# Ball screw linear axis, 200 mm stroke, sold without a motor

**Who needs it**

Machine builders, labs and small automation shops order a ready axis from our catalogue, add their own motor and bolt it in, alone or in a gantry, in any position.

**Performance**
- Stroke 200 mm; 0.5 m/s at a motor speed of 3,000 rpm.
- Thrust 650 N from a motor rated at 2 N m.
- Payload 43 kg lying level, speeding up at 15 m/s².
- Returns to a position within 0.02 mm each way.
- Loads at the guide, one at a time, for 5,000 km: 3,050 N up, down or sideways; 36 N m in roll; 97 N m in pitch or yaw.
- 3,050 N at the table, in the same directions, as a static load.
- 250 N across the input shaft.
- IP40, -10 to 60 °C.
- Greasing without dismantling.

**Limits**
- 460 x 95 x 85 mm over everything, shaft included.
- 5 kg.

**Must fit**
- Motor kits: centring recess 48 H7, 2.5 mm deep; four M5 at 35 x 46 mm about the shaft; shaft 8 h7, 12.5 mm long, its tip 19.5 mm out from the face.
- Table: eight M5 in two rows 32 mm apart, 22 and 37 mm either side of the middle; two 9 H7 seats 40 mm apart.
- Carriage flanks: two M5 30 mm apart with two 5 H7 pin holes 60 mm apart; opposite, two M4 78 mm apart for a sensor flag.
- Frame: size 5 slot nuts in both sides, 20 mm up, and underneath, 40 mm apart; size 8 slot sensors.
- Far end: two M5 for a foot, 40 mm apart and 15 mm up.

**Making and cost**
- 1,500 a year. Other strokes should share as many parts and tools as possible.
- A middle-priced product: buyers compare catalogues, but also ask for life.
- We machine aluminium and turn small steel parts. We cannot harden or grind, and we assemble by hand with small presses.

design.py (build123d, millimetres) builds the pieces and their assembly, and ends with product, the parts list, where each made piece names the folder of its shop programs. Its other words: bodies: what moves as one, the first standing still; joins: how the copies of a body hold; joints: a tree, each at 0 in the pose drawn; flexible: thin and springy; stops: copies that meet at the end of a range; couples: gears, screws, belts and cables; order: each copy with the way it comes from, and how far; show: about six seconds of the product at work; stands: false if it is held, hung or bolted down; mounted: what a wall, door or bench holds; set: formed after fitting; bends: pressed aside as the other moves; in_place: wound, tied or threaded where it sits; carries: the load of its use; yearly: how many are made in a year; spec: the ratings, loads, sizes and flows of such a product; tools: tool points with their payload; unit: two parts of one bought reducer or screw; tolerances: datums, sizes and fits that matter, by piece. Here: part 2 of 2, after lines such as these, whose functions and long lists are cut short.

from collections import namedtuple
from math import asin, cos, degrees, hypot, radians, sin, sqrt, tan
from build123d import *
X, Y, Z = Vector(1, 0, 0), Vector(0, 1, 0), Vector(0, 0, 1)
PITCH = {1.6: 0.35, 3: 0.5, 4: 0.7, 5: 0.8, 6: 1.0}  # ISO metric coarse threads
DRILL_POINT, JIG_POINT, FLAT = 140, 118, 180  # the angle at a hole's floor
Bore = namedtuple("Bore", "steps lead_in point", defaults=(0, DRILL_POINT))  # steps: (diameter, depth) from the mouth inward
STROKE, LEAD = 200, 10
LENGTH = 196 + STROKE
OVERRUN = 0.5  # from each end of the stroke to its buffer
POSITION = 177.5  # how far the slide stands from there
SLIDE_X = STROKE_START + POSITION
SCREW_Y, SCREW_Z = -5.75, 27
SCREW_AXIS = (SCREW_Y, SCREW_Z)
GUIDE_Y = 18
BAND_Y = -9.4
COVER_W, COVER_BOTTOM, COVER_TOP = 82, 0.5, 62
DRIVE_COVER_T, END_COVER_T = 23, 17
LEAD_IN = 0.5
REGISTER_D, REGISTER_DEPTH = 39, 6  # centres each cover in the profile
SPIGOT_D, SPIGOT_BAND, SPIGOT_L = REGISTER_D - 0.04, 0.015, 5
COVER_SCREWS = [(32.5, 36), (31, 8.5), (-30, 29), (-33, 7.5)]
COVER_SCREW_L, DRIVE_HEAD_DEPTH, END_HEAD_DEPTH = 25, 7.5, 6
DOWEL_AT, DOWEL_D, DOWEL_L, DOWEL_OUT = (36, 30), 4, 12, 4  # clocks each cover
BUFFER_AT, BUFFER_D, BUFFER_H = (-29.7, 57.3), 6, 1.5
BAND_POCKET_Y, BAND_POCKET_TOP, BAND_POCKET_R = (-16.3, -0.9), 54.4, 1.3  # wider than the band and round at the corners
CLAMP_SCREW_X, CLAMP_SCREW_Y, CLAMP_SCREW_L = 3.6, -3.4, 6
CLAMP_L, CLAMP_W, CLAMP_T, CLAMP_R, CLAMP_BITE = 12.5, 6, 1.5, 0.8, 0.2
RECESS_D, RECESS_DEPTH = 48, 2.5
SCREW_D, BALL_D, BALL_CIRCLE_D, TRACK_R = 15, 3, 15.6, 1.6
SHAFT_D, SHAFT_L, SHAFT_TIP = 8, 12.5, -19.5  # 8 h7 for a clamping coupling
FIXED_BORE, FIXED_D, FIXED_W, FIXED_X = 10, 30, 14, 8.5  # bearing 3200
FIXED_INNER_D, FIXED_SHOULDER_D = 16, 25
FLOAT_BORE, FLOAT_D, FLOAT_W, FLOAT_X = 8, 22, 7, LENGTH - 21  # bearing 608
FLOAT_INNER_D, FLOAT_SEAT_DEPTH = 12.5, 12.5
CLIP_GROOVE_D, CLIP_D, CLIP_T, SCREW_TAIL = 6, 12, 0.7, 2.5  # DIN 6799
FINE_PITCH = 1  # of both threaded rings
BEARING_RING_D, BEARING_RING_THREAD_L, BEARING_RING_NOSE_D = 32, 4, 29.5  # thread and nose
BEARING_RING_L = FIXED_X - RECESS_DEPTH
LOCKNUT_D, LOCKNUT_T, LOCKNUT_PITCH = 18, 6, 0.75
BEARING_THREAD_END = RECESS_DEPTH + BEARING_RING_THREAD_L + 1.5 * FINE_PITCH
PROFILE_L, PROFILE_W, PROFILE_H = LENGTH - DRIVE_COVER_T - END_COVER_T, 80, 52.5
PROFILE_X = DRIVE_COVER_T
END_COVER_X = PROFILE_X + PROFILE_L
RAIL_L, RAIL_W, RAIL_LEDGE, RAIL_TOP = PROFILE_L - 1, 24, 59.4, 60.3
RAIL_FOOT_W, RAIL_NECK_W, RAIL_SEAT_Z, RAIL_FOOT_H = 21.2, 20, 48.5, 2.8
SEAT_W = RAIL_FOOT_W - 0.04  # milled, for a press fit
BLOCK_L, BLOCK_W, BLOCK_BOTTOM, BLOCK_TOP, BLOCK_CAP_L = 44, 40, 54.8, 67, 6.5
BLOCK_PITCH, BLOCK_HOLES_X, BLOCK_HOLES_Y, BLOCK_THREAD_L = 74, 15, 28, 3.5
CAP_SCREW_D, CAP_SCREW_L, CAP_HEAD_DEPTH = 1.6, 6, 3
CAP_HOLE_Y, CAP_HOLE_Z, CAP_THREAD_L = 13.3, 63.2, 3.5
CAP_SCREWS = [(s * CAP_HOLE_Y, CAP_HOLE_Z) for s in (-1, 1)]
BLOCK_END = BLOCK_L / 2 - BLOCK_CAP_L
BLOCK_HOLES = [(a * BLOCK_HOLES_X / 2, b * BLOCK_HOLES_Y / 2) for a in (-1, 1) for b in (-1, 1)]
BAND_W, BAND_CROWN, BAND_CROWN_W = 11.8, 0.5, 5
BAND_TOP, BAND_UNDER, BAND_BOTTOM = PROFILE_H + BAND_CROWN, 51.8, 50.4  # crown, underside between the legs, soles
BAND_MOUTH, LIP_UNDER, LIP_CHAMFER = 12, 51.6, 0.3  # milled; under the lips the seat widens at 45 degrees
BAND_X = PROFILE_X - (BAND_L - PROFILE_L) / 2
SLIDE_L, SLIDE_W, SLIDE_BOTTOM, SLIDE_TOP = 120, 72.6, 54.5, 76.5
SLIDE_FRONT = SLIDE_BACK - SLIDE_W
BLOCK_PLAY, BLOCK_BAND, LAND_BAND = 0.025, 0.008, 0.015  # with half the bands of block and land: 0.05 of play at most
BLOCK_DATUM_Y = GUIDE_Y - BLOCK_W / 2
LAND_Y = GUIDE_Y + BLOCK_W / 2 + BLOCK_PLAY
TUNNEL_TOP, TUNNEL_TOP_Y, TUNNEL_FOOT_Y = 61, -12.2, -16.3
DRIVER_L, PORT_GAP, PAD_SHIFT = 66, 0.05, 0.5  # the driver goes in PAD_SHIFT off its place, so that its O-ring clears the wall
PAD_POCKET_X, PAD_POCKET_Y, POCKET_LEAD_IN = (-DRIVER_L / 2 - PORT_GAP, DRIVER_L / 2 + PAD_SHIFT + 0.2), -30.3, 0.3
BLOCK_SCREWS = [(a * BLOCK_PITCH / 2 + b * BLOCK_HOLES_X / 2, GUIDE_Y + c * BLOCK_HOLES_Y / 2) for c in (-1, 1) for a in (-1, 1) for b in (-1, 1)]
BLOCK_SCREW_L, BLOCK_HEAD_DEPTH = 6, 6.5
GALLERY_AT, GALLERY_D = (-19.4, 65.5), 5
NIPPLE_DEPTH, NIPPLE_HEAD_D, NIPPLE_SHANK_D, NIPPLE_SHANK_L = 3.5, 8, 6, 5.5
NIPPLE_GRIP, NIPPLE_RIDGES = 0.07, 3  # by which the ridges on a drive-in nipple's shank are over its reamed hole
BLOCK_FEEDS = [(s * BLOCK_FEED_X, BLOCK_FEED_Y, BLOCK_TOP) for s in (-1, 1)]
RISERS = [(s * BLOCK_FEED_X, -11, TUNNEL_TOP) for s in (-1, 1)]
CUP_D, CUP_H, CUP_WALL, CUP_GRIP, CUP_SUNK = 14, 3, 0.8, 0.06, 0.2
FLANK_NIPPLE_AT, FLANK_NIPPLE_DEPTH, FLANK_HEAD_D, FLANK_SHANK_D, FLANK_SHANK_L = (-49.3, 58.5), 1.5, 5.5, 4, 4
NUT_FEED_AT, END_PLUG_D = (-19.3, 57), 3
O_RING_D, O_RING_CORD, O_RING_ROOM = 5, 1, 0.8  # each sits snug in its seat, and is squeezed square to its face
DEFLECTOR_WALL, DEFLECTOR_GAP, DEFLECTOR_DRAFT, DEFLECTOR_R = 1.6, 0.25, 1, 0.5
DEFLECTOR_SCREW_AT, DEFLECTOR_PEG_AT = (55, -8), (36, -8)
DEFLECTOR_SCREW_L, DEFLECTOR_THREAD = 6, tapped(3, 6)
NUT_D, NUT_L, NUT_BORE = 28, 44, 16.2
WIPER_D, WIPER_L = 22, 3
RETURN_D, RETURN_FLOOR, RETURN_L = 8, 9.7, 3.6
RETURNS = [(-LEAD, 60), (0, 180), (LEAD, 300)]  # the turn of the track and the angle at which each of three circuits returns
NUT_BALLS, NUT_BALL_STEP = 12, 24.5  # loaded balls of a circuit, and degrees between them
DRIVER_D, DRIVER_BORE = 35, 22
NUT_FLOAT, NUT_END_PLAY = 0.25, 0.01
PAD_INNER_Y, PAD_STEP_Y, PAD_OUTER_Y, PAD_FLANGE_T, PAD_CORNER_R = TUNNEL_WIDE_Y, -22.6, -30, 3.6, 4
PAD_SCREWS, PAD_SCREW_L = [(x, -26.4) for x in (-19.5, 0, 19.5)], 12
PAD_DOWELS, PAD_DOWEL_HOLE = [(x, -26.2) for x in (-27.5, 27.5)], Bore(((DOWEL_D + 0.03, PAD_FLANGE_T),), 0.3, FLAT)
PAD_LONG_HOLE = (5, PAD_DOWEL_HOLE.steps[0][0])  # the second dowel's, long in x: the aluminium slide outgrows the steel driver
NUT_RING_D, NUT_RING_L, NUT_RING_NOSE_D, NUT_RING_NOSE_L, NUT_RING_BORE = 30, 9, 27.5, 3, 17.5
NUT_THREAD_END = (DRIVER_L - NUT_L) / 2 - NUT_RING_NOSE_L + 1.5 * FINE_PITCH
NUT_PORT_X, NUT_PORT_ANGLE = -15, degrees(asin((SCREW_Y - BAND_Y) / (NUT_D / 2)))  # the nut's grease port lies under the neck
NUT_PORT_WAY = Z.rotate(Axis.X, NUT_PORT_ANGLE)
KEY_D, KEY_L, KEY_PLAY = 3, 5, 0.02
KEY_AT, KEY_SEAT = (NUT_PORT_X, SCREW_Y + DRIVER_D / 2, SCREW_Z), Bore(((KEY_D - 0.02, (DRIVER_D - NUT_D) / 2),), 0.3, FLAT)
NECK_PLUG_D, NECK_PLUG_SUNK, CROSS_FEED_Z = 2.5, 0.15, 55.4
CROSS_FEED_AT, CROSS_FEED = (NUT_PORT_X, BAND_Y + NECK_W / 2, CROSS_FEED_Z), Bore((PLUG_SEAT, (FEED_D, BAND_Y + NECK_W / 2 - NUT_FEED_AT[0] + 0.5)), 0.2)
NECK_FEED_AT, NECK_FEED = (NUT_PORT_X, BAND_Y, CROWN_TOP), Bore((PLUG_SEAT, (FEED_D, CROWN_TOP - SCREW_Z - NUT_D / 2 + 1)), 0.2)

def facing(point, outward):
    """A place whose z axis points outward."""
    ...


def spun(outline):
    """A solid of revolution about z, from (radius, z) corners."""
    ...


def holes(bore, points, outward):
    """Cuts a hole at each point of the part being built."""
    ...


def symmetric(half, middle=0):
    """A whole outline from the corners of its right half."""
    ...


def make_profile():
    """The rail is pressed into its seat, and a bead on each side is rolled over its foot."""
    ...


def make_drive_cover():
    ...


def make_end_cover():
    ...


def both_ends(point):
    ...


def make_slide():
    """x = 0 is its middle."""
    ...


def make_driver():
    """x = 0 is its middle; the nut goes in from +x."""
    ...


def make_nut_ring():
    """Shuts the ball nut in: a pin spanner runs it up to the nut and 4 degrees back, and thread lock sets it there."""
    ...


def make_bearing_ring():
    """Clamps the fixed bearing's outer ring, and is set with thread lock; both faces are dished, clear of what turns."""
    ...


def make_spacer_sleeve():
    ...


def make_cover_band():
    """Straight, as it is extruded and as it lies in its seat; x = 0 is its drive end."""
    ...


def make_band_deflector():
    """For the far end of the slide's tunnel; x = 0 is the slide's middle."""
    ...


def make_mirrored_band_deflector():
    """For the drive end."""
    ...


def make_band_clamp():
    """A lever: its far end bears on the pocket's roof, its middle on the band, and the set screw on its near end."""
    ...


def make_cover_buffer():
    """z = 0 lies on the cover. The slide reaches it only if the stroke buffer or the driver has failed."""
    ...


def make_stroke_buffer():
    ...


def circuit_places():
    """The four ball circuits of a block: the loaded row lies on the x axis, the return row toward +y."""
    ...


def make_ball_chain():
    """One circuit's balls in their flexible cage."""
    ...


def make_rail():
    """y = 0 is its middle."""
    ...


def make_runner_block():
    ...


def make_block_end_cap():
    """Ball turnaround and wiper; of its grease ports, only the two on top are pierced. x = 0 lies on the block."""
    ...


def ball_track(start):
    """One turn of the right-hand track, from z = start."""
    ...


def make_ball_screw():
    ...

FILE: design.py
def return_places():
    """In the nut: each return bridges the land between two turns, where its circuit closes."""
    return [Rot(0, 0, angle) * facing((RETURN_FLOOR, 0, z + (angle / 360 - 0.5) * LEAD), X) for z, angle in RETURNS]


def nut_ball_places():
    first = 180 - NUT_BALL_STEP * (NUT_BALLS - 1) / 2
    turns = [(z, angle - 360 + first + k * NUT_BALL_STEP) for z, angle in RETURNS for k in range(NUT_BALLS)]
    return [Rot(0, 0, a) * Pos(BALL_CIRCLE_D / 2, 0, z + a / 360 * LEAD) for z, a in turns]


def make_ball_return():
    return spun([(0, 0), (RETURN_D / 2, 0), (RETURN_D / 2, RETURN_L), (0, RETURN_L)])


def make_ball_nut():
    """z = 0 is its middle and the grease port lies toward +x; the keyway is open at the end that goes in first."""
    with BuildPart() as nut:
        Cylinder(NUT_D / 2 - 0.015, NUT_L)
        chamfer(nut.edges().filter_by(GeomType.CIRCLE), LEAD_IN)
        Cylinder(NUT_BORE / 2, NUT_L, mode=Mode.SUBTRACT)
        with Locations([(0, 0, k * LEAD) for k in range(-2, 2)]):
            add(ball_track(0), mode=Mode.SUBTRACT)
        with Locations(return_places()):
            add(spun([(0, -3), (RETURN_D / 2 - 1, -3), (RETURN_D / 2 - 1, 0), (RETURN_D / 2, 0), (RETURN_D / 2, NUT_D), (0, NUT_D)]), mode=Mode.SUBTRACT)
        for outward in (-Z, Z):
            holes(Bore(((WIPER_D, WIPER_L + 0.2),), 0, FLAT), [outward * NUT_L / 2], outward)
        holes(Bore(((3, (NUT_D - NUT_BORE) / 2 + 1),), 0, FLAT), [(NUT_D / 2, 0, NUT_PORT_X)], X)
        with BuildSketch(Plane.YZ.rotated((0, 0, -90 - NUT_PORT_ANGLE)).offset(DRIVER_D / 2 - KEY_L - 2 * NUT_FLOAT)):
            with Locations((0, -NUT_L / 2)):
                SlotCenterToCenter(NUT_L + 2 * NUT_PORT_X + KEY_D, KEY_D + KEY_PLAY, rotation=90)
        extrude(amount=KEY_L, mode=Mode.SUBTRACT)
    return nut.part


def make_nut_wiper():
    return spun([(SCREW_D / 2 + 0.1, 0), (WIPER_D / 2, 0), (WIPER_D / 2, WIPER_L), (SCREW_D / 2 + 0.1, WIPER_L)])


# ================================================================ bought: bearings, fasteners and fittings
def bearing_inner(bore, d, width):
    return spun([(bore / 2 + 0.3, 0), (d / 2, 0), (d / 2, width), (bore / 2 + 0.3, width), (bore / 2, width - 0.3), (bore / 2, 0.3)])


def bearing_outer(inner_d, d, width):
    """The outer ring, with the seals set back between the rings."""
    r, seal, lip = d / 2, d / 2 - 0.085 * d, inner_d / 2 + 0.05
    return spun([(lip, 0.4), (seal, 0.4), (seal, 0), (r - 0.3, 0), (r, 0.3), (r, width - 0.3), (r - 0.3, width), (seal, width), (seal, width - 0.4), (lip, width - 0.4)])


def make_locknut():
    """Slotted locknut; z = 0 is its clamping face."""
    with BuildPart() as nut:
        add(spun([(FIXED_BORE / 2, 0), (LOCKNUT_D / 2, 0), (LOCKNUT_D / 2, LOCKNUT_T - 1.5), (7, LOCKNUT_T), (FIXED_BORE / 2 + 0.4, LOCKNUT_T), (FIXED_BORE / 2, LOCKNUT_T - 0.4)]))
        with BuildSketch():
            with PolarLocations(LOCKNUT_D / 2, 4):
                Rectangle(4, 3)
        extrude(amount=LOCKNUT_T, mode=Mode.SUBTRACT)
    return nut.part


def make_circlip():
    """Open toward +x."""
    with BuildPart() as clip:
        with BuildSketch():
            Circle(CLIP_D / 2)
            Circle(CLIP_GROOVE_D / 2, mode=Mode.SUBTRACT)
            Rectangle(CLIP_D, 5.3, align=(Align.MIN, Align.CENTER), mode=Mode.SUBTRACT)
        extrude(amount=CLIP_T)
    return clip.part


def with_socket(body, top, key, depth):
    with BuildPart() as screw:
        add(body)
        with BuildSketch(Plane.XY.offset(top)):
            RegularPolygon(key / 2, 6, major_radius=False)
        extrude(amount=-depth, mode=Mode.SUBTRACT)
    return screw.part


def cap_screw_blank(d, length):
    head, tip, edge = {1.6: 3, 3: 5.5, 4: 7, 5: 8.5}[d], 0.12 * d, 0.1 * d
    return spun([(0, -length), (d / 2 - tip, -length), (d / 2, tip - length), (d / 2, 0), (head / 2, 0), (head / 2, d - edge), (head / 2 - edge, d), (0, d)])


def cap_screw(d, length):
    """ISO 4762."""
    return with_socket(cap_screw_blank(d, length), d, {1.6: 1.5, 3: 2.5, 4: 3}[d], 0.55 * d)


def make_cover_screw():
    """ISO 14579, M5, with a T25 socket."""
    with BuildPart() as screw:
        add(cap_screw_blank(5, COVER_SCREW_L))
        with BuildSketch(Plane.XY.offset(5)):
            Circle(4.5 / 2)
            with PolarLocations(2.5, 6):
                Circle(2.5 - 3.25 / 2, mode=Mode.SUBTRACT)
        extrude(amount=-2.2, mode=Mode.SUBTRACT)
    return screw.part


def make_button_screw():
    """ISO 7380, M3."""
    with BuildPart() as body:
        with BuildSketch(Plane.XZ):
            with BuildLine():
                Polyline((1.4, 1.65), (0, 1.65), (0, -DEFLECTOR_SCREW_L), (1.15, -DEFLECTOR_SCREW_L), (1.5, 0.35 - DEFLECTOR_SCREW_L), (1.5, 0), (2.85, 0), (2.85, 0.35))
                RadiusArc((1.4, 1.65), (2.85, 0.35), 3)
            make_face()
        revolve(axis=Axis.Z)
    return with_socket(body.part, 1.65, 2, 1.1)


def set_screw(d, length):
    """ISO 4026."""
    tip = 0.12 * d
    return with_socket(spun([(0, -length), (d / 2 - tip, -length), (d / 2, tip - length), (d / 2, 0), (0, 0)]), 0, d / 2, 2.3)


def make_dowel(d, length):
    r, edge = d / 2, 0.1 * d
    return spun([(0, 0), (r - edge, 0), (r, edge), (r, length - edge), (r - edge, length), (0, length)])


def make_cup_plug():
    """z = 0 is its rim."""
    r, inside = (CUP_D + CUP_GRIP) / 2, CUP_H - CUP_WALL
    return spun([(r - CUP_WALL, 0), (r, 0), (r, inside), (r - CUP_WALL, CUP_H), (0, CUP_H), (0, inside), (r - CUP_WALL, inside)])


def funnel_nipple(shank_d, shank_l, head_d, head_h):
    """Drive-in type, with its check ball in a DIN 3405 funnel; z = 0 is under the head."""
    r, crest, root, pitch = head_d / 2, (shank_d + NIPPLE_GRIP) / 2, shank_d / 2 - 0.15, shank_l / NIPPLE_RIDGES
    ridges = [(radius, (k + along) * pitch - shank_l) for k in range(NIPPLE_RIDGES) for radius, along in ((root, 0), (crest, 0.5), (crest, 0.8), (root, 0.8))]
    with BuildPart() as nipple:
        add(spun([
            (0, -0.5), (1, -0.5), (1, -shank_l), *ridges, (root, 0),
            (r, 0), (r, head_h - 0.3), (r - 0.3, head_h), (r - 0.8, head_h), (0.8, head_h - 1), (0, head_h - 1),
        ]))
        with Locations((0, 0, head_h - 1.2)):
            Sphere(0.95 if head_h > 2 else 0.7)
    return nipple.part


def make_o_ring():
    with BuildPart() as ring:
        Torus((O_RING_D - O_RING_CORD) / 2, O_RING_CORD / 2)
    return ring.part


def make_ball(d):
    with BuildPart() as ball:
        Sphere(d / 2)
    return ball.part


# ================================================================ assembly
def on_screw(x, outward=X):
    """A place on the screw's axis; its own x points to the nut's grease port."""
    return Location(Plane(origin=(x, *SCREW_AXIS), x_dir=NUT_PORT_WAY, z_dir=outward))


AT_SLIDE = Pos(SLIDE_X, 0, 0)
COVER_FACES = [(PROFILE_X, -1), (END_COVER_X, 1)]  # inner face, way outward
COVER_HEADS = [(DRIVE_HEAD_DEPTH, -X), (LENGTH - END_HEAD_DEPTH, X)]
BLOCK_X = [SLIDE_X + s * BLOCK_PITCH / 2 for s in (-1, 1)]
BLOCK_ENDS = [Pos(x, GUIDE_Y, 0) * Rot(0, 0, turn) * Pos(BLOCK_END, 0, 0) for x in BLOCK_X for turn in (180, 0)]
CLAMP_Y, CLAMP_Z = sum(BAND_POCKET_Y) / 2, BAND_TOP - CLAMP_BITE
NECK_PLUG_DEPTH = NECK_PLUG_SUNK + NECK_PLUG_D / 2

if __name__ == "__main__":
    block, end_cap, wiper, cup_plug = make_runner_block(), make_block_end_cap(), make_nut_wiper(), make_cup_plug()
    clamp, cover_buffer, stroke_buffer = make_band_clamp(), make_cover_buffer(), make_stroke_buffer()
    cover_screw, small_screw, pad_screw = make_cover_screw(), cap_screw(3, BLOCK_SCREW_L), cap_screw(4, PAD_SCREW_L)
    clamp_screw, dowel, o_ring = set_screw(3, CLAMP_SCREW_L), make_dowel(DOWEL_D, DOWEL_L), make_o_ring()
    end_nipple = funnel_nipple(NIPPLE_SHANK_D, NIPPLE_SHANK_L, NIPPLE_HEAD_D, NIPPLE_DEPTH - 0.3)
    flank_nipple = funnel_nipple(FLANK_SHANK_D, FLANK_SHANK_L, FLANK_HEAD_D, FLANK_NIPPLE_DEPTH)
    chain, end_cap_screw, button_screw = make_ball_chain(), cap_screw(CAP_SCREW_D, CAP_SCREW_L), make_button_screw()
    nut_ball, ball_return, neck_plug = make_ball(BALL_D), make_ball_return(), make_ball(NECK_PLUG_D)
    assembly = Compound(children=[
        Pos(PROFILE_X, 0, 0) * make_profile(),  # Profile-1
        Pos(PROFILE_X, 0, 0) * make_drive_cover(),  # Drive cover-1
        Pos(END_COVER_X, 0, 0) * make_end_cover(),  # End cover-1
        Pos(PROFILE_X + (PROFILE_L - RAIL_L) / 2, GUIDE_Y, 0) * make_rail(),  # Guide rail-1
        Pos(BAND_X, 0, 0) * make_cover_band(),  # Cover band-1
        *[facing((x, *p), outward) * cover_screw for x, outward in COVER_HEADS for p in COVER_SCREWS],  # Cover screw, thread lock
        *[facing((x + s * DOWEL_OUT, *DOWEL_AT), -s * X) * dowel for x, s in COVER_FACES],  # Dowel
        *[facing((x, *BUFFER_AT), -s * X) * cover_buffer for x, s in COVER_FACES],  # Cover buffer
        *[on_screw(x - s * SPIGOT_L, -s * X) * stroke_buffer for x, s in COVER_FACES],  # Stroke buffer
        *[Pos(x + s * CLAMP_SCREW_X, CLAMP_Y, CLAMP_Z) * clamp for x, s in COVER_FACES],  # Band clamp
        *[Pos(x + s * CLAMP_SCREW_X, CLAMP_SCREW_Y, CLAMP_Z + CLAMP_T + CLAMP_SCREW_L) * clamp_screw for x, s in COVER_FACES],  # Clamp screw, thread lock
        on_screw(FIXED_X) * bearing_outer(FIXED_INNER_D, FIXED_D, FIXED_W),  # Fixed bearing outer ring-1
        on_screw(FIXED_X, -X) * make_bearing_ring(),  # Bearing ring-1
        on_screw(FLOAT_X) * bearing_outer(FLOAT_INNER_D, FLOAT_D, FLOAT_W),  # Floating bearing outer ring-1
        on_screw(0) * make_ball_screw(),  # Ball screw-1
        on_screw(FIXED_X) * bearing_inner(FIXED_BORE, FIXED_INNER_D, FIXED_W),  # Fixed bearing inner ring-1
        on_screw(FLOAT_X) * bearing_inner(FLOAT_BORE, FLOAT_INNER_D, FLOAT_W),  # Floating bearing inner ring-1
        on_screw(FIXED_X, -X) * make_spacer_sleeve(),  # Spacer sleeve-1
        on_screw(RECESS_DEPTH, -X) * Rot(0, 0, -NUT_PORT_ANGLE) * make_locknut(),  # Locknut-1
        on_screw(FLOAT_X + FLOAT_W) * make_circlip(),  # Circlip-1
        AT_SLIDE * make_slide(),  # Slide-1
        AT_SLIDE * make_driver(),  # Driver-1
        on_screw(SLIDE_X) * make_ball_nut(),  # Ball nut-1
        *[on_screw(SLIDE_X + s * (NUT_L / 2 - WIPER_L - 0.2), s * X) * wiper for s in (-1, 1)],  # Nut wiper
        *[on_screw(SLIDE_X) * place * nut_ball for place in nut_ball_places()],  # Nut ball
        *[on_screw(SLIDE_X) * place * ball_return for place in return_places()],  # Ball return
        on_screw(SLIDE_X + NUT_L / 2 + NUT_END_PLAY) * make_nut_ring(),  # Nut ring-1
        AT_SLIDE * facing(KEY_AT, -Y) * make_dowel(KEY_D, KEY_L),  # Key pin-1
        *[Pos(x, GUIDE_Y, 0) * block for x in BLOCK_X],  # Runner block
        *[Pos(x, GUIDE_Y, 0) * place * chain for x in BLOCK_X for place in circuit_places()],  # Ball chain
        *[place * end_cap for place in BLOCK_ENDS],  # Block end cap
        *[place * facing((BLOCK_CAP_L - CAP_HEAD_DEPTH, *p), X) * end_cap_screw for place in BLOCK_ENDS for p in CAP_SCREWS],  # End cap screw
        *[AT_SLIDE * Pos(x, y, SLIDE_TOP - BLOCK_HEAD_DEPTH) * small_screw for x, y in BLOCK_SCREWS],  # Block screw, thread lock
        *[AT_SLIDE * facing((x, y, TUNNEL_TOP - PAD_FLANGE_T), -Z) * pad_screw for x, y in PAD_SCREWS],  # Driver screw, thread lock
        *[AT_SLIDE * Pos(x, y, TUNNEL_TOP - DOWEL_OUT) * dowel for x, y in PAD_DOWELS],  # Driver dowel
        AT_SLIDE * make_band_deflector(),  # Band deflector-1
        AT_SLIDE * make_mirrored_band_deflector(),  # Mirrored band deflector-1
        *[AT_SLIDE * facing((x, y, TUNNEL_TOP - DEFLECTOR_WALL), -Z) * button_screw for x, y in both_ends(DEFLECTOR_SCREW_AT)],  # Deflector screw, thread lock
        *[AT_SLIDE * facing((s * (SLIDE_L / 2 - NIPPLE_DEPTH), *GALLERY_AT), s * X) * end_nipple for s in (-1, 1)],  # Guide grease nipple
        AT_SLIDE * facing((FLANK_NIPPLE_AT[0], SLIDE_FRONT + FLANK_NIPPLE_DEPTH, FLANK_NIPPLE_AT[1]), -Y) * flank_nipple,  # Nut grease nipple-1
        AT_SLIDE * Pos((END_PLUG_D - SLIDE_L) / 2, *NUT_FEED_AT) * make_ball(END_PLUG_D),  # Slide plug-1
        *[AT_SLIDE * Pos(x, y, z + CUP_SUNK) * cup_plug for x, y, z in RISERS],  # Riser plug
        *[AT_SLIDE * Pos(Vector(at) - outward * NECK_PLUG_DEPTH) * neck_plug for at, outward in ((CROSS_FEED_AT, Y), (NECK_FEED_AT, Z))],  # Driver plug
        *[AT_SLIDE * Pos(x, y, z - O_RING_ROOM / 2) * o_ring for x, y, z in BLOCK_FEEDS],  # O-ring
        AT_SLIDE * facing((PAD_POCKET_X[0] + O_RING_ROOM / 2, *NUT_FEED_AT), X) * o_ring,  # O-ring-3
    ])


def copies(name, count):
    return [f"{name}-{k + 1}" for k in range(count)]


def thread(male, d, pitch, start, end):
    return {"male": male, "d": d, "pitch": pitch, "from": list(start), "to": list(end)}


def put(names, way, travel):
    return {"put": [names] if isinstance(names, str) else names, "from": list(way), "travel": travel}


# The guide is made to order: caged four-row blocks of 40 x 44 with 28 x 15 holes, ground on both sides to 40 js6, on a taller rail with a staking foot, cut to +0 / -1.
GUIDE = "profile rail guide size 24, wide series, class P, undrilled rail 355 long, two preloaded four-row ball blocks 40 js6 wide, C 6.6 kN each"
BALL_SCREW = "ball screw 15 x 10 right hand, rolled, class 7, ends machined, with cylindrical nut 28 x 44, preloaded 2% by ball size, no axial play"
FIXED_BEARING = "double-row angular contact ball bearing 3200-2RS, 10 x 30 x 14"
SCREW_SET = ["Ball screw-1", "Ball nut-1", *copies("Nut wiper", 2), *copies("Ball return", len(RETURNS)), *copies("Nut ball", len(RETURNS) * NUT_BALLS)]
BLOCK_PARTS = {"Runner block": 1, "Ball chain": 4, "Block end cap": 2, "End cap screw": 4}
BLOCKS = [[copy for name, n in BLOCK_PARTS.items() for copy in copies(name, 2 * n)[k * n : (k + 1) * n]] for k in (0, 1)]
DEFLECTORS = ["Band deflector-1", "Mirrored band deflector-1"]
FIXED_RINGS = ["Fixed bearing outer ring-1", "Fixed bearing inner ring-1"]
FLOATING_RINGS = ["Floating bearing outer ring-1", "Floating bearing inner ring-1"]
DRIVER_SCREWS = copies("Driver screw, thread lock", len(PAD_SCREWS))
SLIDE_FITTINGS = [*copies("Guide grease nipple", 2), "Nut grease nipple-1", "Slide plug-1", *copies("Riser plug", 2), *copies("Driver dowel", 2)]
DRIVER_FITTINGS = [*copies("Driver plug", 2), "Key pin-1"]
WORKING = [-POSITION, STROKE - POSITION]
TRAVEL = [WORKING[0] - OVERRUN, WORKING[1] + OVERRUN]
TABLE_MIDDLE = [SLIDE_X, GUIDE_Y, SLIDE_TOP]

product = {
    "name": "Ball screw linear axis, size 80, 200 mm stroke",
    "yearly": 1500,
    "pieces": {
        "Profile": {"folder": "profile", "material": "aluminium 6063-T6", "finish": "anodised aluminium", "set": True},
        "Drive cover": {"folder": "drive_cover", "material": "aluminium 6061-T6", "finish": "anodised aluminium",
                        "threads": [thread(False, BEARING_RING_D, FINE_PITCH, (RECESS_DEPTH - DRIVE_COVER_T, *SCREW_AXIS), (BEARING_THREAD_END - DRIVE_COVER_T, *SCREW_AXIS))]},
        "End cover": {"folder": "end_cover", "material": "aluminium 6061-T6", "finish": "anodised aluminium"},
        "Slide": {"folder": "slide", "material": "aluminium 6063-T6", "finish": "anodised aluminium"},
        "Driver": {"folder": "driver", "material": "free-cutting steel 11SMnPb30", "finish": "blackened steel",
                   "threads": [thread(False, NUT_RING_D, FINE_PITCH, (DRIVER_L / 2, *SCREW_AXIS), (DRIVER_L / 2 - NUT_THREAD_END, *SCREW_AXIS))]},
        "Nut ring": {"folder": "nut_ring", "material": "free-cutting steel 11SMnPb30", "finish": "blackened steel",
                     "threads": [thread(True, NUT_RING_D, FINE_PITCH, (0, 0, NUT_RING_NOSE_L), (0, 0, NUT_RING_L))]},
        "Bearing ring": {"folder": "bearing_ring", "material": "free-cutting steel 11SMnPb30", "finish": "blackened steel",
                         "threads": [thread(True, BEARING_RING_D, FINE_PITCH, (0, 0, BEARING_RING_L - BEARING_RING_THREAD_L), (0, 0, BEARING_RING_L))]},
        "Spacer sleeve": {"folder": "spacer_sleeve", "material": "free-cutting steel 11SMnPb30", "finish": "blackened steel"},
        "Cover band": {"folder": "cover_band", "material": "TPU", "finish": "black plastic", "flexible": True},
        "Band deflector": {"folder": "band_deflector", "material": "acetal (POM)", "finish": "dark grey plastic"},
        "Mirrored band deflector": {"folder": "mirrored_band_deflector", "material": "acetal (POM)", "finish": "dark grey plastic"},
        "Band clamp": {"folder": "band_clamp", "material": "spring steel", "finish": "blackened steel"},
        "Cover buffer": {"folder": "cover_buffer", "material": "rubber NBR", "finish": "black rubber"},
        "Stroke buffer": {"folder": "stroke_buffer", "material": "TPU", "finish": "black plastic"},
        "Guide rail": {"bought": GUIDE, "material": "steel", "finish": "steel", "grams": 690},
        "Runner block": {"bought": GUIDE, "material": "steel", "finish": "steel", "grams": 72,
                         "threads": [thread(False, 3, PITCH[3], (x, y, BLOCK_TOP), (x, y, BLOCK_TOP - BLOCK_THREAD_L)) for x, y in BLOCK_HOLES]
                         + [thread(False, CAP_SCREW_D, PITCH[CAP_SCREW_D], (s * BLOCK_END, *p), (s * (BLOCK_END - CAP_THREAD_L), *p)) for s in (-1, 1) for p in CAP_SCREWS]},
        "Ball chain": {"bought": GUIDE, "material": "steel", "finish": "chrome", "grams": 2.9},
        "End cap screw": {"bought": GUIDE, "material": "steel", "finish": "blackened steel", "grams": 0.2,
                          "threads": [thread(True, CAP_SCREW_D, PITCH[CAP_SCREW_D], (0, 0, 0), (0, 0, -CAP_SCREW_L))]},
        "Block end cap": {"bought": GUIDE, "material": "acetal (POM)", "finish": "#3a3634 plastic", "grams": 3},
        "Ball screw": {"bought": BALL_SCREW, "material": "steel", "finish": "steel", "grams": 480,
                       "threads": [thread(True, FIXED_BORE, LOCKNUT_PITCH, (0, 0, SHAFT_TIP + SHAFT_L), (0, 0, RECESS_DEPTH + 2))]},
        "Ball nut": {"bought": BALL_SCREW, "material": "steel", "finish": "steel", "grams": 120},
        "Nut ball": {"bought": BALL_SCREW, "material": "steel", "finish": "chrome", "grams": 0.11},
        "Ball return": {"bought": BALL_SCREW, "material": "acetal (POM)", "finish": "red plastic", "grams": 0.3},

        "Nut wiper": {"bought": BALL_SCREW, "material": "acetal (POM)", "finish": "white plastic", "grams": 1},
        "Fixed bearing outer ring": {"bought": FIXED_BEARING, "material": "steel", "finish": "steel", "grams": 38},
        "Fixed bearing inner ring": {"bought": FIXED_BEARING, "material": "steel", "finish": "steel", "grams": 13},
        "Floating bearing outer ring": {"bought": "BEARING 608"},
        "Floating bearing inner ring": {"bought": "BEARING 608"},
        "Locknut": {"bought": "self-locking slotted locknut M10x0.75, 18 x 6", "material": "steel", "finish": "zinc steel", "grams": 6.5,
                    "threads": [thread(False, FIXED_BORE, LOCKNUT_PITCH, (0, 0, 0), (0, 0, LOCKNUT_T))]},
        "Circlip": {"bought": f"DIN6799 {CLIP_GROOVE_D}"},
        "Cover screw, thread lock": {"bought": f"ISO14579 M5x{COVER_SCREW_L} hexalobular socket cap screw, 8.8", "material": "steel", "finish": "zinc steel", "grams": 5.8,
                                     "threads": [thread(True, 5, PITCH[5], (0, 0, 0), (0, 0, -COVER_SCREW_L))]},
        "Block screw, thread lock": {"bought": f"ISO4762 M3x{BLOCK_SCREW_L}"},
        "Deflector screw, thread lock": {"bought": f"ISO7380 M3x{DEFLECTOR_SCREW_L}"},
        "Driver screw, thread lock": {"bought": f"ISO4762 M4x{PAD_SCREW_L} 10.9"},
        "Clamp screw, thread lock": {"bought": f"ISO4026 M3x{CLAMP_SCREW_L}"},
        "Key pin": {"bought": f"ISO2338 {KEY_D}x{KEY_L}"},
        "Dowel": {"bought": f"ISO2338 {DOWEL_D}x{DOWEL_L}"},
        "Driver dowel": {"bought": f"ISO2338 {DOWEL_D}x{DOWEL_L}"},
        "Riser plug": {"bought": f"drive-in cup plug {CUP_D} x {CUP_H}", "material": "steel", "finish": "zinc steel", "grams": 1.5},
        "Guide grease nipple": {"bought": "drive-in funnel grease nipple, 6 mm ridged shank", "material": "steel", "finish": "zinc steel", "grams": 2},
        "Nut grease nipple": {"bought": "drive-in funnel grease nipple, 4 mm ridged shank", "material": "steel", "finish": "zinc steel", "grams": 0.5},
        "Slide plug": {"bought": f"BALL {END_PLUG_D}"},
        "Driver plug": {"bought": f"BALL {NECK_PLUG_D}"},
        "O-ring": {"bought": f"ORING {O_RING_D - 2 * O_RING_CORD}x{O_RING_CORD}"},
    },
    "bodies": {
        "frame": ["Profile-1"],
        "screw": ["Ball screw-1", FIXED_RINGS[1], FLOATING_RINGS[1], "Spacer sleeve-1", "Locknut-1", "Circlip-1"],
        "slide": [
            "Slide-1", "Driver-1", *SCREW_SET[1:], "Nut ring-1", *BLOCKS[0], *BLOCKS[1], *copies("Block screw, thread lock", 8), *DRIVER_SCREWS,
            *DEFLECTORS, *copies("Deflector screw, thread lock", 2), *SLIDE_FITTINGS, *DRIVER_FITTINGS, *copies("O-ring", 3),
        ],
    },
    # Both threaded rings are set with thread lock.
    "joins": [
        ["Profile-1", "Guide rail-1", "stake"],
        *[[name, "Profile-1", "press"] for name in copies("Dowel", 2) + copies("Stroke buffer", 2)],
        ["Cover buffer-1", "Drive cover-1", "press"],
        ["Cover buffer-2", "End cover-1", "press"],
        [FLOATING_RINGS[1], "Ball screw-1", "press"],
        *[[name, "Slide-1", "press"] for name in SLIDE_FITTINGS],
        *[[name, "Driver-1", "press"] for name in DRIVER_FITTINGS],
    ],
    # The ranges run from buffer to buffer: the 200 mm working stroke and the overrun at each end.
    "joints": [
        {"name": "travel", "type": "slide", "on": "frame", "moves": "slide", "at": [SLIDE_X, GUIDE_Y, RAIL_TOP], "axis": [1, 0, 0], "range": TRAVEL},
        {"name": "screw", "type": "hinge", "on": "frame", "moves": "screw", "at": [FIXED_X, *SCREW_AXIS], "axis": [-1, 0, 0], "range": [t * 360 / LEAD for t in TRAVEL]},
    ],
    "couples": [{"follows": "travel", "drive": "screw", "ratio": LEAD / 360, "between": ["Ball nut-1", "Ball screw-1"], "unit": True}],
    "stops": [{"joint": "travel", "at": at, "between": ["Driver-1", name]} for at, name in zip(TRAVEL, copies("Stroke buffer", 2))],
    "bends": [["Cover band-1", name] for name in ["Driver-1", *DEFLECTORS]],
    # No drives, cables or boards: motor, brake, encoder, sensors and stop circuit belong to the machine that takes the axis.
    "tools": [{"on": "Slide-1", "at": TABLE_MIDDLE, "payload_kg": 43}],
    "carries": [{"on": ["Slide-1"], "newtons": 3050}],
    "stands": False,
    "mounted": ["Profile-1"],
    "order": [
        {"put": ["Profile-1"]},
        put("Guide rail-1", Z, 20),
        {"group": "spindle", "steps": [
            {"put": ["Driver-1"]},
            put("Driver plug-1", Y, 10),
            put("Driver plug-2", Z, 10),
            put("Key pin-1", Y, 10),
            put("O-ring-3", -X, 20),
            put(SCREW_SET, X, 350),
            put("Nut ring-1", X, 100),
            put(FLOATING_RINGS, X, 20),  # pressed by its inner ring, with the shaft's tip on an anvil
            put("Circlip-1", -NUT_PORT_WAY, 10),
        ]},
        # The blocks stand upright on a loading rail, with their O-rings lying in the caps, and the slide is lowered over them.
        *[{"group": f"block {k + 1}", "steps": [{"put": BLOCKS[k]}, put(f"O-ring-{k + 1}", Z, 10)]} for k in (0, 1)],
        {"group": "carriage", "steps": [
            {"put": ["Slide-1"]},
            put("Slide plug-1", -X, 10),
            put(copies("Riser plug", 2), -Z, 15),
            put("Nut grease nipple-1", -Y, 10),
            put("Guide grease nipple-1", -X, 15),
            put("Guide grease nipple-2", X, 15),
            put(DEFLECTORS, -Z, 15),
            put(copies("Deflector screw, thread lock", 2), -Z, 20),
            put("@block 1", -Z, 20),
            put("@block 2", -Z, 20),
            put(copies("Block screw, thread lock", 8), Z, 20),  # grade 8.8 at 1.1 N m: 2.1 kN, 145 MPa under the head
            {"put": ["@spindle"], "path": [list(PAD_SHIFT * X), list(-20 * Z)]},
            put(copies("Driver dowel", 2), -Z, 60),
            put(DRIVER_SCREWS, -Z, 60),  # 4 N m, with the pad degreased: its grip carries the thrust, and the dowels locate it
        ]},
        put("@carriage", X, 410),  # off the loading rail, which butts against the rail's end
        {"put": ["Cover band-1"], "in_place": "threaded"},  # pushed through the slide, over the driver's nose; a run from end to end clips it in
        put("Stroke buffer-1", -X, 90),
        put("Stroke buffer-2", X, 60),
        put("Dowel-1", -X, 15),
        put("Dowel-2", X, 15),
        {"group": "drive end", "steps": [
            {"put": ["Drive cover-1"]},
            put("Cover buffer-1", X, 10),
            put(FIXED_RINGS, -X, 30),  # the outer ring slips in
            put("Bearing ring-1", -X, 15),  # 25 N m, while its hexagon is still free for the key
        ]},
        put("@drive end", -X, 55),  # a tube through the hexagon presses the inner ring onto its j5 journal, with the screw's bare tail on an anvil
        put(copies("Cover screw, thread lock", 8)[:4], -X, 40),
        put("Spacer sleeve-1", -X, 35),
        put("Locknut-1", -X, 30),  # 6 N m, against a socket on the tail's hexagon
        {"group": "far end", "steps": [{"put": ["End cover-1"]}, put("Cover buffer-2", -X, 10)]},
        put("@far end", X, 25),
        put(copies("Cover screw, thread lock", 8)[4:], X, 40),
        put("Band clamp-1", X, 10),
        put("Band clamp-2", -X, 10),
        put(copies("Clamp screw, thread lock", 2), Z, 15),
    ],
    "show": [
        {"move": {"screw": WORKING[0] * 360 / LEAD}, "seconds": 2},
        {"move": {"screw": WORKING[1] * 360 / LEAD}, "seconds": 2},
        {"move": {"screw": (STROKE / 2 - POSITION) * 360 / LEAD}, "seconds": 1},
        {"move": {"screw": 0}, "seconds": 1},
    ],
    # From the rail's seat to the bearings: register 0.025, spigot 0.04, bearing seat 0.02. To the nut's housing: guide 0.02, blocks' play 0.05, slide 0.02, dowels 0.04, housing 0.025.
    "tolerances": {
        "Drive cover": {"general": "ISO 2768-mK", "datums": [[0, 30, 20], [SPIGOT_L / 2, SCREW_Y + SPIGOT_D / 2, SCREW_Z]], "features": [
            {"at": [SPIGOT_L / 2, SCREW_Y + SPIGOT_D / 2, SCREW_Z], "size": [-SPIGOT_BAND, SPIGOT_BAND]},
            {"at": [-DOWEL_OUT / 2, *DOWEL_AT], "position": 0.06},
            {"at": [FIXED_X + FIXED_W / 2 - DRIVE_COVER_T, SCREW_Y + FIXED_D / 2, SCREW_Z], "size": "H7", "position": 0.04, "ra": 0.8},
            {"at": [RECESS_DEPTH - 1 - DRIVE_COVER_T, SCREW_Y + RECESS_D / 2, SCREW_Z], "size": "H7", "position": 0.04},
        ]},
        "End cover": {"general": "ISO 2768-mK", "datums": [[0, 30, 20], [-SPIGOT_L / 2, SCREW_Y + SPIGOT_D / 2, SCREW_Z]], "features": [
            {"at": [-SPIGOT_L / 2, SCREW_Y + SPIGOT_D / 2, SCREW_Z], "size": [-SPIGOT_BAND, SPIGOT_BAND]},
            {"at": [DOWEL_OUT / 2, *DOWEL_AT], "position": 0.06},
            {"at": [0, SCREW_Y + FLOAT_D / 2, SCREW_Z], "size": "H7", "position": 0.04, "ra": 0.8},
        ]},
        "Profile": {"general": "ISO 2768-mK", "datums": [[PROFILE_L / 2, GUIDE_Y, RAIL_SEAT_Z], [PROFILE_L / 2, GUIDE_Y - SEAT_W / 2, RAIL_SEAT_Z + 1]], "features": [
            {"at": [PROFILE_L / 2, GUIDE_Y + SEAT_W / 2, RAIL_SEAT_Z + 1], "place": 0.02},
            *[{"at": [PROFILE_L / 2, y, z], "place": 0.05} for y, z in symmetric([(BAND_W / 2, BAND_BOTTOM), (BAND_MOUTH / 2, LIP_UNDER + 0.3)], BAND_Y)],
            *[{"at": [x, SCREW_Y + REGISTER_D / 2, SCREW_Z], "size": "H7", "position": 0.05} for x in (REGISTER_DEPTH / 2, PROFILE_L - REGISTER_DEPTH / 2)],
            *[{"at": [x, *DOWEL_AT], "position": 0.06} for x in (DOWEL_OUT, PROFILE_L - DOWEL_OUT)],
        ]},
        "Slide": {"general": "ISO 2768-mK", "datums": [[0, BLOCK_DATUM_Y + 5, BLOCK_TOP], [0, BLOCK_DATUM_Y, BLOCK_TOP - 2], [PAD_POCKET_X[0], -24, TUNNEL_TOP - 2]], "features": [
            {"at": [0, LAND_Y, BLOCK_TOP - 2], "place": LAND_BAND},
            {"at": [0, PAD_INNER_Y - 3, TUNNEL_TOP], "place": 0.02},
            *[{"at": [x, y, TUNNEL_TOP + DOWEL_OUT], "position": 0.02} for x, y in PAD_DOWELS],
        ]},
        "Runner block": {"datums": [[0, 0, BLOCK_TOP], [0, -BLOCK_W / 2, BLOCK_TOP - 2]], "features": [{"at": [0, BLOCK_W / 2, BLOCK_TOP - 2], "place": BLOCK_BAND}]},  # as ordered
        "Driver": {"general": "ISO 2768-mK", "datums": [[0, PAD_INNER_Y - 3, TUNNEL_TOP], [*PAD_DOWELS[0], TUNNEL_TOP - 2], [PAD_DOWELS[1][0], PAD_DOWELS[1][1] + PAD_LONG_HOLE[1] / 2, TUNNEL_TOP - 2]], "features": [
            {"at": [0, SCREW_Y + NUT_D / 2 + NUT_FLOAT, SCREW_Z], "size": "H9", "position": 0.05},
            {"at": [-DRIVER_L / 2, -24, TUNNEL_TOP - 2], "place": 0.03},
            {"at": [*PAD_DOWELS[0], TUNNEL_TOP - 2], "position": 0.02},
            {"at": [PAD_DOWELS[1][0], PAD_DOWELS[1][1] - PAD_LONG_HOLE[1] / 2, TUNNEL_TOP - 2], "place": 0.02},
        ]},
    },
    "spec": {
        "size": [LENGTH - SHAFT_TIP, COVER_W, SLIDE_TOP],
        "grams": 4500,
        "ip": 40,
        "rpm": 3000,
        "celsius": [-10, 60],
        # "rated" is the torque that the user's motor must give; the axis has none of its own.
        "work": [{"drive": "screw", "by": "motor", "out": "travel", "travel": STROKE, "newtons": 650, "rated": 2000}],
        # The 5000 km hold for one rating at a time, at the guide. On the table the side load also rolls it by 54 N m: a static proof, with a safety of 2.7.
        "loads": [
            {"joint": "travel", "newtons": 650},
            *[{"on": "Slide-1", "newtons": 3050, "way": list(way), "at": TABLE_MIDDLE} for way in (-Y, Y, Z)],
            {"on": "Ball screw-1", "newtons": 250, "way": [0, 0, -1], "at": [SHAFT_TIP + SHAFT_L / 2, *SCREW_AXIS]},
        ],
    },
}
